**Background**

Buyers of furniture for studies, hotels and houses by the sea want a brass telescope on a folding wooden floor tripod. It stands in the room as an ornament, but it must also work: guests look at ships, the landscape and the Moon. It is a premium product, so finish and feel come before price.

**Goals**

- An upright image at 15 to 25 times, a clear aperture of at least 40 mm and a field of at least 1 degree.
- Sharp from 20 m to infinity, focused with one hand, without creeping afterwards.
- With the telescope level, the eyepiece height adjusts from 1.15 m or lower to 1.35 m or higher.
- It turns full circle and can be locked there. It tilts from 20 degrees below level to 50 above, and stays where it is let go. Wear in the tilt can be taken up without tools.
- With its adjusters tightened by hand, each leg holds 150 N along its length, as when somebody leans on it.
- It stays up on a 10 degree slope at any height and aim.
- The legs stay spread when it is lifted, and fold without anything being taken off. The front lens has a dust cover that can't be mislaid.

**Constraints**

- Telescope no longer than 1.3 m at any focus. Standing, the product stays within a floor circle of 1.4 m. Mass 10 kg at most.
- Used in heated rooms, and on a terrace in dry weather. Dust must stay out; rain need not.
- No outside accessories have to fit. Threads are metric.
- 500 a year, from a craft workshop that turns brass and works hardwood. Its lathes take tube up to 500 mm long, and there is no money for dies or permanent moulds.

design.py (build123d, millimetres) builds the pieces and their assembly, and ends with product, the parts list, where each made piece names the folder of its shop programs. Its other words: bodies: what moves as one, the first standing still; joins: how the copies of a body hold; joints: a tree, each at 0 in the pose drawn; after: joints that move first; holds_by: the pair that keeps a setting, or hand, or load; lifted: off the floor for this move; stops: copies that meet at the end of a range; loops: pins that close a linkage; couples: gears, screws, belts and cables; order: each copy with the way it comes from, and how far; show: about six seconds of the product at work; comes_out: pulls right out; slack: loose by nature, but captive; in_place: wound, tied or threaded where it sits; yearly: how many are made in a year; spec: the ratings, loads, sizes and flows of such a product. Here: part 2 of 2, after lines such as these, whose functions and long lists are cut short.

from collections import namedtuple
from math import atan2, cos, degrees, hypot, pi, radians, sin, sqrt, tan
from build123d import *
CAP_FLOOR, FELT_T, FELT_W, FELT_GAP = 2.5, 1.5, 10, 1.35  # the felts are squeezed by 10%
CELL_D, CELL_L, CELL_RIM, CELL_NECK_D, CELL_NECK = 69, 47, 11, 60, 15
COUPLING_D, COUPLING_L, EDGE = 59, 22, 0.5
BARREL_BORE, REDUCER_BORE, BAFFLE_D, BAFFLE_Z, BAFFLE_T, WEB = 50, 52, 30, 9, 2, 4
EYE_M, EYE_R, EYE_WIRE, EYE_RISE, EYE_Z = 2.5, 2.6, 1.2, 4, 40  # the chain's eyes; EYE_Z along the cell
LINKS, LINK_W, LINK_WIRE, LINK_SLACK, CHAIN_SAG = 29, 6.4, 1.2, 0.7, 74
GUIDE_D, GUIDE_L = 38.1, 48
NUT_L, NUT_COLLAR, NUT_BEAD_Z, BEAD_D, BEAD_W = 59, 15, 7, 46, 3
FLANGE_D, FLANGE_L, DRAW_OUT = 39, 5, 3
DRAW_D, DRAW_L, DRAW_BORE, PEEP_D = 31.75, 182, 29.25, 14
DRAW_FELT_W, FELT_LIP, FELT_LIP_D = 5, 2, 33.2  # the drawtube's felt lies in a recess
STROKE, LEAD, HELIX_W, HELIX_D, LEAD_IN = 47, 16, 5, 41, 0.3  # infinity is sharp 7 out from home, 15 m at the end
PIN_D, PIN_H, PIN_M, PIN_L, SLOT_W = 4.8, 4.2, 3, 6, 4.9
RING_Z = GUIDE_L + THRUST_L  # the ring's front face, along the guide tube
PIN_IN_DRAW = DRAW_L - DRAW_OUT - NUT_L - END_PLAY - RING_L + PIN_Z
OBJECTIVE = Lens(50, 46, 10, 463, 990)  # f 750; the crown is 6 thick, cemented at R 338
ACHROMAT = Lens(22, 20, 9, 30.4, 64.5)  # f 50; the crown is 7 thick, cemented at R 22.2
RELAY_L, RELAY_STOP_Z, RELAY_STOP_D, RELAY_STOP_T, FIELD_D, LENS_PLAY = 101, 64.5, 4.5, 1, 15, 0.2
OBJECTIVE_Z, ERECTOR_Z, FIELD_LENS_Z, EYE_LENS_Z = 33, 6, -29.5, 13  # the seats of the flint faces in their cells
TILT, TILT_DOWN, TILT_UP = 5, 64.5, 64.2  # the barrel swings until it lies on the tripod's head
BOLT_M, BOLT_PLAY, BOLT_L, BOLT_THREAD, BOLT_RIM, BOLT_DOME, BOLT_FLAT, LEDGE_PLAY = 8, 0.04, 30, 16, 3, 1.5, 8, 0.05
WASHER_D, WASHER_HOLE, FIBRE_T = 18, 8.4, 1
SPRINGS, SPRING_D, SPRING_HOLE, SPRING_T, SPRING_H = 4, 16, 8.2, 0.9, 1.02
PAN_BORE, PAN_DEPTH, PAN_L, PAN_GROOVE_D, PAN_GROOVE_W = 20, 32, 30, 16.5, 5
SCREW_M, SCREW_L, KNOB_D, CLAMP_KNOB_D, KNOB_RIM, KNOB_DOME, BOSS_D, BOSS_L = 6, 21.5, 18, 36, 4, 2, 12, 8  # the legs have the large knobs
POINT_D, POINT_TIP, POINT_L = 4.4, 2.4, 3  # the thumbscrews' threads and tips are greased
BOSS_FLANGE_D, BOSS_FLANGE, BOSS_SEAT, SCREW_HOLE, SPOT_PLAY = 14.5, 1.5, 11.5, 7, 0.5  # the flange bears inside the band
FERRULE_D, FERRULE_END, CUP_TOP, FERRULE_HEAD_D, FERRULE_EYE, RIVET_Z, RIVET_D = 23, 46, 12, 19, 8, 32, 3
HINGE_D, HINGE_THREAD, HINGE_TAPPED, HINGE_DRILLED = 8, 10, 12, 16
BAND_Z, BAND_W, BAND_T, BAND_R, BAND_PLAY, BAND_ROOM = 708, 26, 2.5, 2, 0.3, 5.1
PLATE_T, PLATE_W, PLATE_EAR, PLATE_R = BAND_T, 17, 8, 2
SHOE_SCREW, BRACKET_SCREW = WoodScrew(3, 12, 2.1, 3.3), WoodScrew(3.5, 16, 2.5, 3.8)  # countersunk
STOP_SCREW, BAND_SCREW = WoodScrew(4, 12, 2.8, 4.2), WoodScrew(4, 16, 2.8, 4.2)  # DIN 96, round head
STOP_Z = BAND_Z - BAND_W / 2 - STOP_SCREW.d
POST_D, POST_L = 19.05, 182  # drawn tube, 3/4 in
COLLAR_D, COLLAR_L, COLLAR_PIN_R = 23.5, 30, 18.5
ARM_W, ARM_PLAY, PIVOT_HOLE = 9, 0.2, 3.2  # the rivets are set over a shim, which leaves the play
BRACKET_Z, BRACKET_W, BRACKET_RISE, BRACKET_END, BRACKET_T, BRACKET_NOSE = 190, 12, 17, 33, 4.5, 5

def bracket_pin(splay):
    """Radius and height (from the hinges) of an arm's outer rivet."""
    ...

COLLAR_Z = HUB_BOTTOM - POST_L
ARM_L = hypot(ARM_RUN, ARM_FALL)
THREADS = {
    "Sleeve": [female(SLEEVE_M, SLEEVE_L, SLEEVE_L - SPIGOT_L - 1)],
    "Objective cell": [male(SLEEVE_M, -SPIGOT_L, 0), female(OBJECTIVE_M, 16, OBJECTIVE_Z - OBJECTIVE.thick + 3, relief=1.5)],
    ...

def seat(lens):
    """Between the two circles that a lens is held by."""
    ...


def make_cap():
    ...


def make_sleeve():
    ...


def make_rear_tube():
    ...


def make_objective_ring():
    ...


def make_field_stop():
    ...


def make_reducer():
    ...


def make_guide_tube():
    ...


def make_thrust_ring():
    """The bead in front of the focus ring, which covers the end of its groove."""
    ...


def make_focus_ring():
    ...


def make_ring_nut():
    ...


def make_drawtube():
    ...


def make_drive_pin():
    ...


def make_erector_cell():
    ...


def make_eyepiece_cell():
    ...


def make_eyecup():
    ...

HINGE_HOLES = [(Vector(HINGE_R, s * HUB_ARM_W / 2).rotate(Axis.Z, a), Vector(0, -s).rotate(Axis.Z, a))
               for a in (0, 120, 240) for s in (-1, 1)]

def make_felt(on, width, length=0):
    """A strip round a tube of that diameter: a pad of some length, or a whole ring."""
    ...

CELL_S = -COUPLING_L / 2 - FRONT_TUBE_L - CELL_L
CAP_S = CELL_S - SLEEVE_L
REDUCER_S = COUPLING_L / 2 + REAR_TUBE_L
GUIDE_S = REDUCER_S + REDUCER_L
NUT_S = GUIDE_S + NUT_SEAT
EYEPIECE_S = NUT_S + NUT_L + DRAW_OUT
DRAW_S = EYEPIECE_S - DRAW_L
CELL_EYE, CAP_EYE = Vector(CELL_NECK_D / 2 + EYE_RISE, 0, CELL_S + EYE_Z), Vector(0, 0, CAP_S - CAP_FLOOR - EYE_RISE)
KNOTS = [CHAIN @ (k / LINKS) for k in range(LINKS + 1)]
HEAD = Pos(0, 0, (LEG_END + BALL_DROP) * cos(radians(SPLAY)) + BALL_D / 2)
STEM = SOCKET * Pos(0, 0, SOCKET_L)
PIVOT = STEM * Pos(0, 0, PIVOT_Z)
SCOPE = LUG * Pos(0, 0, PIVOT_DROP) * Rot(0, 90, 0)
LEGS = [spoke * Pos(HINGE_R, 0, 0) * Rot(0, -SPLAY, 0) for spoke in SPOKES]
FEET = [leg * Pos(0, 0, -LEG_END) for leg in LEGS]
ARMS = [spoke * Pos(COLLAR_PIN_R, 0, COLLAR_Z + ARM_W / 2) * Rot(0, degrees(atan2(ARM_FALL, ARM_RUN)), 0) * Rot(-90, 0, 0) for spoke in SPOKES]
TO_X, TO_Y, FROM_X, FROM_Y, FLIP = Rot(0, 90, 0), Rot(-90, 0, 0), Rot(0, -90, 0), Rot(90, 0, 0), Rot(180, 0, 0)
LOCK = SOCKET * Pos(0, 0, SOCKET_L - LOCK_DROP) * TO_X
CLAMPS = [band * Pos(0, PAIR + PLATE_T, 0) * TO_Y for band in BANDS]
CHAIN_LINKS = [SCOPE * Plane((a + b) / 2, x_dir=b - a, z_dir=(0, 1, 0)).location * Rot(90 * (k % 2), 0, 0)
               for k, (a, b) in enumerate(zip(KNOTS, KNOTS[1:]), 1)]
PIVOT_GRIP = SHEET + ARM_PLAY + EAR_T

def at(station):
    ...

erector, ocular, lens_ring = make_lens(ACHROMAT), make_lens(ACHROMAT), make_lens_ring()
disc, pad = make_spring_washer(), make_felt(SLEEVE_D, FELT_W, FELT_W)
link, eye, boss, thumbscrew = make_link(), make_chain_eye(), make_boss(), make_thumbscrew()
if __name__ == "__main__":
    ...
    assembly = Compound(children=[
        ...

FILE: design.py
        at(CELL_S + OBJECTIVE_Z - seat(OBJECTIVE)) * make_objective_ring(),  # Objective ring-1
        at(CAP_S) * make_sleeve(),  # Sleeve-1
        at(CAP_S) * make_cap(),  # Cap-1
        *[at(CAP_S + 1) * Rot(0, 0, a) * pad for a in (0, 120, 240)],  # Cap felt
        at(CAP_S - CAP_FLOOR) * FLIP * eye,  # Chain eye-1
        at(CELL_S + EYE_Z) * Pos(CELL_NECK_D / 2, 0, 0) * TO_X * eye,  # Chain eye-2

        *[p * link for p in CHAIN_LINKS],  # Chain link
        at(COUPLING_L / 2) * make_rear_tube(),  # Rear tube-1
        at(REDUCER_S) * make_reducer(),  # Reducer-1
        at(GUIDE_S) * make_guide_tube(),  # Guide tube-1
        at(GUIDE_S + GUIDE_L) * make_thrust_ring(),  # Thrust ring-1
        at(GUIDE_S + RING_Z) * make_focus_ring(),  # Focus ring-1
        at(NUT_S) * make_ring_nut(),  # Ring nut-1
        at(NUT_S + NUT_L - FELT_LIP - DRAW_FELT_W) * make_felt(DRAW_D, DRAW_FELT_W),  # Draw felt-1
        at(DRAW_S) * make_drawtube(),  # Drawtube-1
        at(DRAW_S + PIN_IN_DRAW) * Pos(DRAW_D / 2, 0, 0) * TO_X * make_drive_pin(),  # Drive pin-1
        at(DRAW_S) * make_erector_cell(),  # Erector cell-1
        *[p * Pos(0, 0, ERECTOR_Z) * erector for p in (at(DRAW_S), at(DRAW_S + RELAY_L) * FLIP)],  # Erector lens
        *[p * Pos(0, 0, ERECTOR_Z) * lens_ring for p in (at(DRAW_S), at(DRAW_S + RELAY_L) * FLIP)],  # Lens ring
        at(EYEPIECE_S) * make_eyepiece_cell(),  # Eyepiece cell-1
        *[p * ocular for p in (at(EYEPIECE_S + FIELD_LENS_Z), at(EYEPIECE_S + EYE_LENS_Z) * FLIP)],  # Eyepiece lens
        at(EYEPIECE_S + EYE_LENS_Z) * FLIP * lens_ring,  # Lens ring-3
        at(EYEPIECE_S + FIELD_LENS_Z) * make_field_stop(),  # Field stop-1
        at(EYEPIECE_S + FLANGE_L) * make_eyecup(),  # Eyecup-1
    ])


def point(place, *xyz):
    return list((place * Pos(*xyz or (0, 0, 0))).position)


def way(place, *xyz):
    return list(Vector(point(place, *xyz)) - place.position)


def tapped(d, pitch, start, into, depth):
    return {"male": False, "d": d, "pitch": pitch, "from": list(start), "to": list(Vector(start) + Vector(into) * depth)}


CROSS_THREADS = {
    "Cap": [tapped(EYE_M, 0.45, (0, 0, -CAP_FLOOR), (0, 0, 1), CAP_FLOOR)],
    "Objective cell": [tapped(EYE_M, 0.45, (CELL_NECK_D / 2, 0, EYE_Z), (-1, 0, 0), (CELL_NECK_D - BARREL_BORE) / 2)],
    "Erector cell": [tapped(PIN_M, 0.5, (DRAW_BORE / 2, 0, PIN_IN_DRAW), (-1, 0, 0), (DRAW_BORE - ACHROMAT.clear) / 2)],
    "Hub": [tapped(SCREW_M, 1, start, into, HINGE_TAPPED) for start, into in HINGE_HOLES],
}


def made(names, material, finish, **more):
    return {name: {"folder": name.lower().replace(" ", "_"), "material": material, "finish": finish, **more,
                   "threads": CROSS_THREADS.get(name, []) + [
                       {"male": t.male, "d": t.d, "pitch": t.pitch, "from": [0, 0, t.start], "to": [0, 0, t.end]} for t in THREADS.get(name, [])]}
            for name in names.split(", ")}


def brass(name, d=0, pitch=0, length=0):
    thread = [{"male": True, "d": d, "pitch": pitch, "from": [0, 0, 0], "to": [0, 0, -length]}] if d else []
    return {"bought": name, "material": "brass C260", "finish": "brass", "threads": thread}


def glass(name):
    return {"bought": name, "material": "glass", "finish": "clear"}


def felt(width, length):
    return {"bought": f"self-adhesive tape of soft wool felt, 0.25 g/cm3, {width} x {FELT_T}, {length:.0f} long", "material": "felt", "finish": "black felt"}


def copies(name, *numbers):
    return [f"{name}-{n}" for n in numbers]


def each(names, n=1):
    return [f"{name}-{n}" for name in names.split(", ")]


def put(names, place, direction, travel, **more):
    return {"put": names if isinstance(names, list) else [names], "from": way(place, *direction), "travel": travel, **more}


def group(name, first, *steps):
    return {"group": name, "steps": [{"put": [first]}, *steps]}


X, Y, Z, NX, NY, NZ = (1, 0, 0), (0, 1, 0), (0, 0, 1), (-1, 0, 0), (0, -1, 0), (0, 0, -1)
FOLDED = 0  # splay at which the brackets meet the end stop
FOLD = sqrt(ARM_L ** 2 - (bracket_pin(FOLDED)[0] - COLLAR_PIN_R) ** 2) + bracket_pin(FOLDED)[1] - COLLAR_Z - ARM_W / 2
LEG_TRAVEL = STOP_Z - BRACKET_Z - BRACKET_W / 2 - STOP_SCREW.d
DISCS, PADS = copies("Spring washer", *range(1, SPRINGS + 1)), copies("Cap felt", 1, 2, 3)
TURNS = 360 * STROKE / LEAD
HANGERS = ["barrel", *[f"link{k}" for k in range(1, LINKS + 1)], "cap"]
SLOPES = [degrees(atan2((b - a).X, (b - a).Z)) % 360 for a, b in zip(KNOTS, KNOTS[1:])] + [360]
SAGGING = SLOPES[:-7]


def chain_pose(slopes):
    """The chain's hinges when its links, and last the cap, lie at these slopes."""
    turns = [0] + [new - old for new, old in zip(slopes, SLOPES)]
    return {f"chain{k}": turns[k] - turns[k - 1] for k in range(1, len(turns))}


CAP_DRAWN = chain_pose([(a + sum(SAGGING) / len(SAGGING)) / 2 for a in SAGGING] + SLOPES[len(SAGGING):])
CAP_HANGING = chain_pose([90 - TILT] * len(SLOPES))


def all_legs(joint, value):
    return {f"{joint}{n}": value for n in (1, 2, 3)}


def aim(pan, tilt):
    """The cap hangs plumb on its chain."""
    return {"pan": pan, "tilt": tilt, **chain_pose([90 - TILT - tilt] * len(SLOPES))}


bodies, joints, loops, stops, leg_groups, hinging = {}, [], [], [], [], []

for n, (leg, foot, link, clamp) in enumerate(zip(LEGS, FEET, ARMS, CLAMPS), 1):
    a, b, shoe_screws = 2 * n - 1, 2 * n, copies("Shoe screw", 3 * n - 2, 3 * n - 1, 3 * n)
    bodies[f"leg{n}"] = [*each("Clamp rail, Fixed rail, Band, Band screw, Pressure plate, Boss, Bracket", n), f"Arm rivet-{n + 3}",
                         *[c for k in (a, b) for c in each("Ferrule, Ferrule rivet, Bracket screw", k)]]
    bodies[f"lower{n}"] = each("Lower leg, Stop screw, Shoe, Ball foot", n) + shoe_screws
    bodies[f"arm{n}"], bodies[f"knob{n}"] = [f"Arm-{n}"], [f"Thumbscrew-{n}"]
    joints += [
        {"name": f"splay{n}", "type": "hinge", "on": "head", "moves": f"leg{n}", "at": point(leg), "axis": way(leg, *Y), "lifted": True},
        {"name": f"stay{n}", "type": "hinge", "on": "collar", "moves": f"arm{n}", "at": point(link), "axis": way(link, *Z), "lifted": True},
        {"name": f"clamp{n}", "type": "screw", "on": f"leg{n}", "moves": f"knob{n}", "at": point(clamp), "axis": way(clamp, *Z),
         "pitch": 1, "range": [0, 360 * (BAND_ROOM + BOSS_L - PLATE_T - POINT_L)], "comes_out": True},
        {"name": f"shorten{n}", "type": "slide", "on": f"leg{n}", "moves": f"lower{n}", "at": point(foot), "axis": way(leg, *Z),
         "range": [0, LEG_TRAVEL], "after": {f"clamp{n}": 180}, "holds_by": each("Clamp rail, Lower leg", n), "lifted": True}]
    loops.append({"between": [f"arm{n}", f"leg{n}"], "at": point(link, ARM_L, 0, 0), "axis": way(link, *Z)})
    stops += [{"joint": f"shorten{n}", "at": 0, "between": each("Stop screw, Band", n)},
              {"joint": f"shorten{n}", "at": LEG_TRAVEL, "between": each("Stop screw, Bracket", n)}]
    leg_groups += [
        group(f"shoe{n}", f"Shoe-{n}", put(f"Ball foot-{n}", leg, NZ, 20)),
        group(f"band{n}", f"Band-{n}", put(f"Boss-{n}", leg, NY, 12, path=[way(leg, 0, -15, 0), way(leg, 0, 0, 60)]), put(f"Pressure plate-{n}", leg, NY, 10, path=[way(leg, 0, -15, 0), way(leg, 0, 0, 60)])),
        group(f"leg{n}", f"Lower leg-{n}", put(f"@shoe{n}", leg, NZ, 40), put(shoe_screws, leg, X, 15),
              put(f"Clamp rail-{n}", leg, Y, 10), put(f"Fixed rail-{n}", leg, NY, 10), put(f"@band{n}", leg, Z, BAND_Z),
              put(f"Band screw-{n}", leg, NY, 20), put(f"Thumbscrew-{n}", leg, Y, 15), put(f"Stop screw-{n}", leg, NX, 15),
              put(copies("Ferrule", a, b), leg, Z, 30), put(copies("Ferrule rivet", a, b), leg, X, 30),
              put(f"Bracket-{n}", leg, NX, 10), put(copies("Bracket screw", a, b), leg, NX, 20))]
    hinging += [put(f"@leg{n}", leg, X, 60), put(copies("Hinge washer", a, b), leg, X, 25),
                put(f"Hinge screw-{a}", leg, Y, 22), put(f"Hinge screw-{b}", leg, NY, 22),
                put(f"Arm-{n}", link, Y, 20), put(copies("Arm rivet", n, n + 3), link, NZ, 10)]

product = {
    "name": "Brass refractor on a hardwood floor tripod",
    "yearly": 500,
    "pieces": {
        **made("Cap, Thrust ring, Focus ring, Ring nut, Eyecup, Lug, Stem, Tilt bolt, Socket, Boss, Thumbscrew, Pan screw, Hinge screw, Ferrule, "
               "Ball foot, End stop, Collar, Bracket", "brass C360", "brass"),
        **made("Objective cell, Coupling, Reducer, Guide tube, Eyepiece cell", "brass C360", "brass", inside="black paint"),
        **made("Hub", "brass CC754S", "brass"),
        **made("Sleeve, Front tube, Rear tube, Drawtube", "brass C260", "brass", inside="black paint"),
        **made("Post, Band, Pressure plate, Shoe, Arm", "brass C260", "brass"),
        **made("Objective ring, Lens ring, Field stop", "brass C360", "black paint"),
        **made("Erector cell", "aluminium 6061-T6", "black anodised aluminium"),
        **made("Drive pin", "stainless steel 303", "stainless steel"),
        **made("Clamp rail, Fixed rail, Lower leg", "mahogany", "rosewood"),  # stained dark
        "Objective": glass("cemented achromat 50 mm, f 750"),
        **{name: glass("cemented achromat 22 mm, f 50") for name in ("Erector lens", "Eyepiece lens")},
        "Cap felt": felt(FELT_W, FELT_W),
        "Draw felt": felt(DRAW_FELT_W, pi * (DRAW_D + FELT_GAP)),
        "Collar felt": felt(FELT_W, pi * (POST_D + FELT_GAP)),
        "Chain link": brass(f"link of brass oval chain, {LINK_WIRE} mm wire"),
        "Chain eye": brass("brass screw eye M2.5", EYE_M, 0.45, CAP_FLOOR),
        "Friction washer": {"bought": f"fibre washer {WASHER_HOLE} x {WASHER_D} x {FIBRE_T}", "material": "phenolic laminate", "finish": "brown plastic"},
        "Spring washer": {"bought": "disc spring DIN 2093 A 16", "material": "spring steel", "finish": "blackened steel"},
        "Wing nut": {"bought": f"DIN315 M{BOLT_M}", "material": "brass C360", "finish": "brass"},
        "Hinge washer": {"bought": "DIN137 M8"},
        **{name: {"bought": f"RIVET {RIVET_D}x{grip:g}", "material": "cold-heading steel C10C", "finish": "brass"}  # brass-plated
           for name, grip in (("Ferrule rivet", FERRULE_D), ("Arm rivet", PIVOT_GRIP))},
        **{name: {"bought": f"WOOD {screw.d}x{screw.length}", "finish": "brass"}
           for name, screw in (("Shoe screw", SHOE_SCREW), ("Bracket screw", BRACKET_SCREW))},
        **{name: brass(f"brass round-head wood screw DIN 96 {screw.d} x {screw.length}", screw.d, -1.8, screw.length)
           for name, screw in (("Band screw", BAND_SCREW), ("Stop screw", STOP_SCREW))},
    },
    "bodies": {
        "head": each("Hub, Socket, Post, End stop"),
        "collar": each("Collar, Collar felt") + copies("Arm rivet", 1, 2, 3),
        **bodies,
        "knob4": ["Pan screw-1"],
        "stem": each("Stem, Tilt bolt, Wing nut") + copies("Friction washer", 1, 2) + DISCS,
        "barrel": each("Lug, Coupling, Front tube, Objective cell, Objective, Objective ring, Sleeve, Rear tube, Reducer, "
                       "Guide tube, Thrust ring, Ring nut, Draw felt") + ["Chain eye-2"],
        **{f"link{k}": [f"Chain link-{k}"] for k in range(1, LINKS + 1)},
        "cap": each("Cap, Chain eye") + PADS,
        "ring": ["Focus ring-1"],
        "draw": each("Drawtube, Drive pin, Erector cell, Eyepiece cell, Field stop, Eyecup") + ["Lens ring-3"]
        + [c for n in (1, 2) for c in each("Erector lens, Lens ring, Eyepiece lens", n)],
    },
    "joins": [
        ["Lug-1", "Coupling-1", "solder"],  # brazed with silver by torch, in a jig that holds the lug's hole square to the barrel
        ["Boss-4", "Socket-1", "solder"],  # brazed with silver
        *[[*each("Boss, Band", n), "solder"] for n in (1, 2, 3)],  # brazed with silver, in one heat with the band's seam
        *[[*each("Ball foot, Shoe", n), "solder"] for n in (1, 2, 3)],  # soft solder
        *[[*each(pair), "glue"] for pair in ("Draw felt, Ring nut", "Collar felt, Collar")], *[[pad, "Cap-1", "glue"] for pad in PADS],  # the tape's adhesive
        # Epoxy, on bare faces: the rails' tenons, and the cell, which is turned eye down once the front tube is screwed home
        *[[f"{rail}-{n}", f"Ferrule-{2 * n - k}", "glue"] for n in (1, 2, 3) for k, rail in enumerate(("Fixed rail", "Clamp rail"))],
        ["Objective cell-1", "Front tube-1", "glue"],
        # Thread-locking lacquer of medium strength, wherever focusing, panning, folding or the swinging chain would undo a thread
        *[[*each(pair), "glue"] for pair in ("Front tube, Coupling", "Rear tube, Coupling", "Reducer, Rear tube", "Guide tube, Reducer",
                                             "Ring nut, Guide tube", "Drive pin, Erector cell", "Socket, Post", "Socket, Hub", "Chain eye, Cap")],
        ["Chain eye-2", "Objective cell-1", "glue"], *[[screw, "Hub-1", "glue"] for screw in copies("Hinge screw", *range(1, 7))],
    ],
    "joints": [
        {"name": "fold", "type": "slide", "on": "head", "moves": "collar", "at": point(HEAD, 0, 0, COLLAR_Z), "axis": Z,
         "range": [0, FOLD], "holds_by": ["Collar felt-1", "Post-1"], "lifted": True},
        *joints,
        {"name": "pan_lock", "type": "screw", "on": "head", "moves": "knob4", "at": point(LOCK), "axis": way(LOCK, *Z),
         "pitch": 1, "range": [0, 360 * (BOSS_SEAT + BOSS_L + BOSS_FLANGE - PAN_GROOVE_D / 2 - POINT_L)], "comes_out": True},
        # The greased stem also lifts out of the socket once the thumbscrew is backed out of its groove
        {"name": "pan", "type": "hinge", "on": "head", "moves": "stem", "at": point(STEM), "axis": Z,
         "after": {"pan_lock": 180}, "holds_by": ["Pan screw-1", "Stem-1"]},
        # The wing nut sets the tilt's friction, takes up wear and, screwed down, locks it. Bolt and cheek stand still, so tilting can't undo it
        {"name": "tilt", "type": "hinge", "on": "stem", "moves": "barrel", "at": point(PIVOT), "axis": way(PIVOT, *Y),
         "range": [-TILT_DOWN - TILT, TILT_UP - TILT], "holds_by": ["Friction washer-1", "Lug-1"]},
        *[{"name": f"chain{k}", "type": "hinge", "on": HANGERS[k - 1], "moves": HANGERS[k], "at": point(SCOPE, *knot),
           "axis": way(SCOPE, *Y), "slack": True, "after": {j: a for j, a in CAP_HANGING.items() if j != f"chain{k}"}}
          for k, knot in enumerate([CELL_EYE, *KNOTS[1:-1], CAP_EYE], 1)],
        {"name": "focus", "type": "hinge", "on": "barrel", "moves": "ring", "at": point(at(NUT_S)), "axis": way(SCOPE, *Z), "range": [-TURNS, 0],
         "holds_by": ["Draw felt-1", "Drawtube-1"]},
        {"name": "draw", "type": "slide", "on": "barrel", "moves": "draw", "at": point(at(NUT_S)), "axis": way(SCOPE, *Z),
         "range": [0, STROKE], "holds_by": ["Draw felt-1", "Drawtube-1"]},
    ],
    "loops": loops,
    "couples": [{"follows": "draw", "drive": "focus", "ratio": -LEAD / 360, "between": ["Drive pin-1", "Focus ring-1"]}],
    "stops": [
        *stops,
        {"joint": "fold", "at": 0, "between": ["Collar-1", "End stop-1"]},
        {"joint": "fold", "at": FOLD, "between": ["Bracket-1", "End stop-1"]},
        # Panned to another heading, the barrel meets another part of the head, at 64 to 75 degrees
        {"joint": "tilt", "at": -TILT_DOWN - TILT, "between": ["Front tube-1", "Ferrule-4"]},
        {"joint": "tilt", "at": TILT_UP - TILT, "between": ["Rear tube-1", "Ferrule-5"]},
        *[{"joint": "draw", "at": end, "between": ["Drive pin-1", "Guide tube-1"]} for end in (0, STROKE)],
    ],
    "order": [
        *leg_groups,
        group("socket", "Socket-1", put("Boss-4", LOCK, Z, 10)),
        group("relay", "Erector cell-1", put("Erector lens-1", SCOPE, NZ, 15), put("Lens ring-1", SCOPE, NZ, 10),
              put("Erector lens-2", SCOPE, Z, 15), put("Lens ring-2", SCOPE, Z, 10)),
        group("eyepiece", "Eyepiece cell-1", put("Eyepiece lens-1", SCOPE, NZ, 15), put("Field stop-1", SCOPE, NZ, 10),
              put("Eyepiece lens-2", SCOPE, Z, 15), put("Lens ring-3", SCOPE, Z, 10), put("Eyecup-1", SCOPE, Z, 15)),
        group("nut", "Ring nut-1", put("Draw felt-1", SCOPE, Z, 15)),
        group("eye end", "Drawtube-1", put("@relay", SCOPE, NZ, RELAY_L + 5), put("Guide tube-1", SCOPE, NZ, 135),
              put("Thrust ring-1", SCOPE, Z, 125), put("Drive pin-1", SCOPE, X, 15),
              put("Focus ring-1", SCOPE, Z, 8 * LEAD, lead=LEAD, at=point(SCOPE)), put("@nut", SCOPE, Z, 65), put("@eyepiece", SCOPE, Z, 45)),
        group("collar", "Collar-1", put("Collar felt-1", HEAD, Z, 15)),
        group("cap", "Cap-1", put(PADS, SCOPE, Z, 15), put("Chain eye-1", SCOPE, NZ, 5)),
        group("telescope", "Coupling-1", put("Lug-1", SCOPE, X, 10), put("Front tube-1", SCOPE, NZ, 12), put("Rear tube-1", SCOPE, Z, 12),
              put("Reducer-1", SCOPE, Z, 12), put("@eye end", SCOPE, Z, 16), put("Objective cell-1", SCOPE, NZ, 18),
              put("Objective-1", SCOPE, NZ, 45), put("Objective ring-1", SCOPE, NZ, 35), put("Sleeve-1", SCOPE, NZ, 12),
              put("@cap", SCOPE, NZ, 16), put("Chain eye-2", SCOPE, X, 5), *[{"put": [f"Chain link-{k}"], "in_place": "opened"} for k in range(1, LINKS + 1)],
              put("Stem-1", STEM, NZ, 25), put(copies("Friction washer", 1, 2), STEM, X, 25),
              put("Tilt bolt-1", STEM, NY, 36), *[put(disc, STEM, Y, 20) for disc in DISCS], put("Wing nut-1", STEM, Y, 15)),
        {"put": ["Hub-1"]}, put("@socket", HEAD, Z, 35), put("Post-1", HEAD, NZ, 20), put("@collar", HEAD, NZ, 35), put("End stop-1", HEAD, NZ, 20),
        *hinging,
        put("@telescope", HEAD, Z, 35), put("Pan screw-1", LOCK, Z, 18),
    ],
    "spec": {
        "size": [1130, None, 1575], "grams": 8700,
        "work": [{"drive": "focus", "by": "hand", "out": "draw", "travel": STROKE, "newtons": 10}],
        "loads": [{"joint": "shorten1", "newtons": 150}],
    },
    "show": [
        {"move": {**CAP_DRAWN, "pan_lock": 180}, "seconds": 0.5},
        {"move": aim(0, 0), "seconds": 0.6},
        {"move": aim(40, 22), "seconds": 1.1},
        {"move": {"focus": -0.9 * TURNS}, "seconds": 1.1},
        {"move": {**aim(-20, -12), "focus": 0}, "seconds": 1.1},
        {"move": {**aim(0, 0), **all_legs("clamp", 180)}, "seconds": 0.6},
        {"move": {**all_legs("shorten", LEG_TRAVEL), "fold": FOLD}, "seconds": 1.1},
        {"move": {**all_legs("shorten", 0), "fold": 0}, "seconds": 1.1},
        {"move": {**all_legs("clamp", 0), "pan_lock": 0}, "seconds": 0.3},
    ],
}
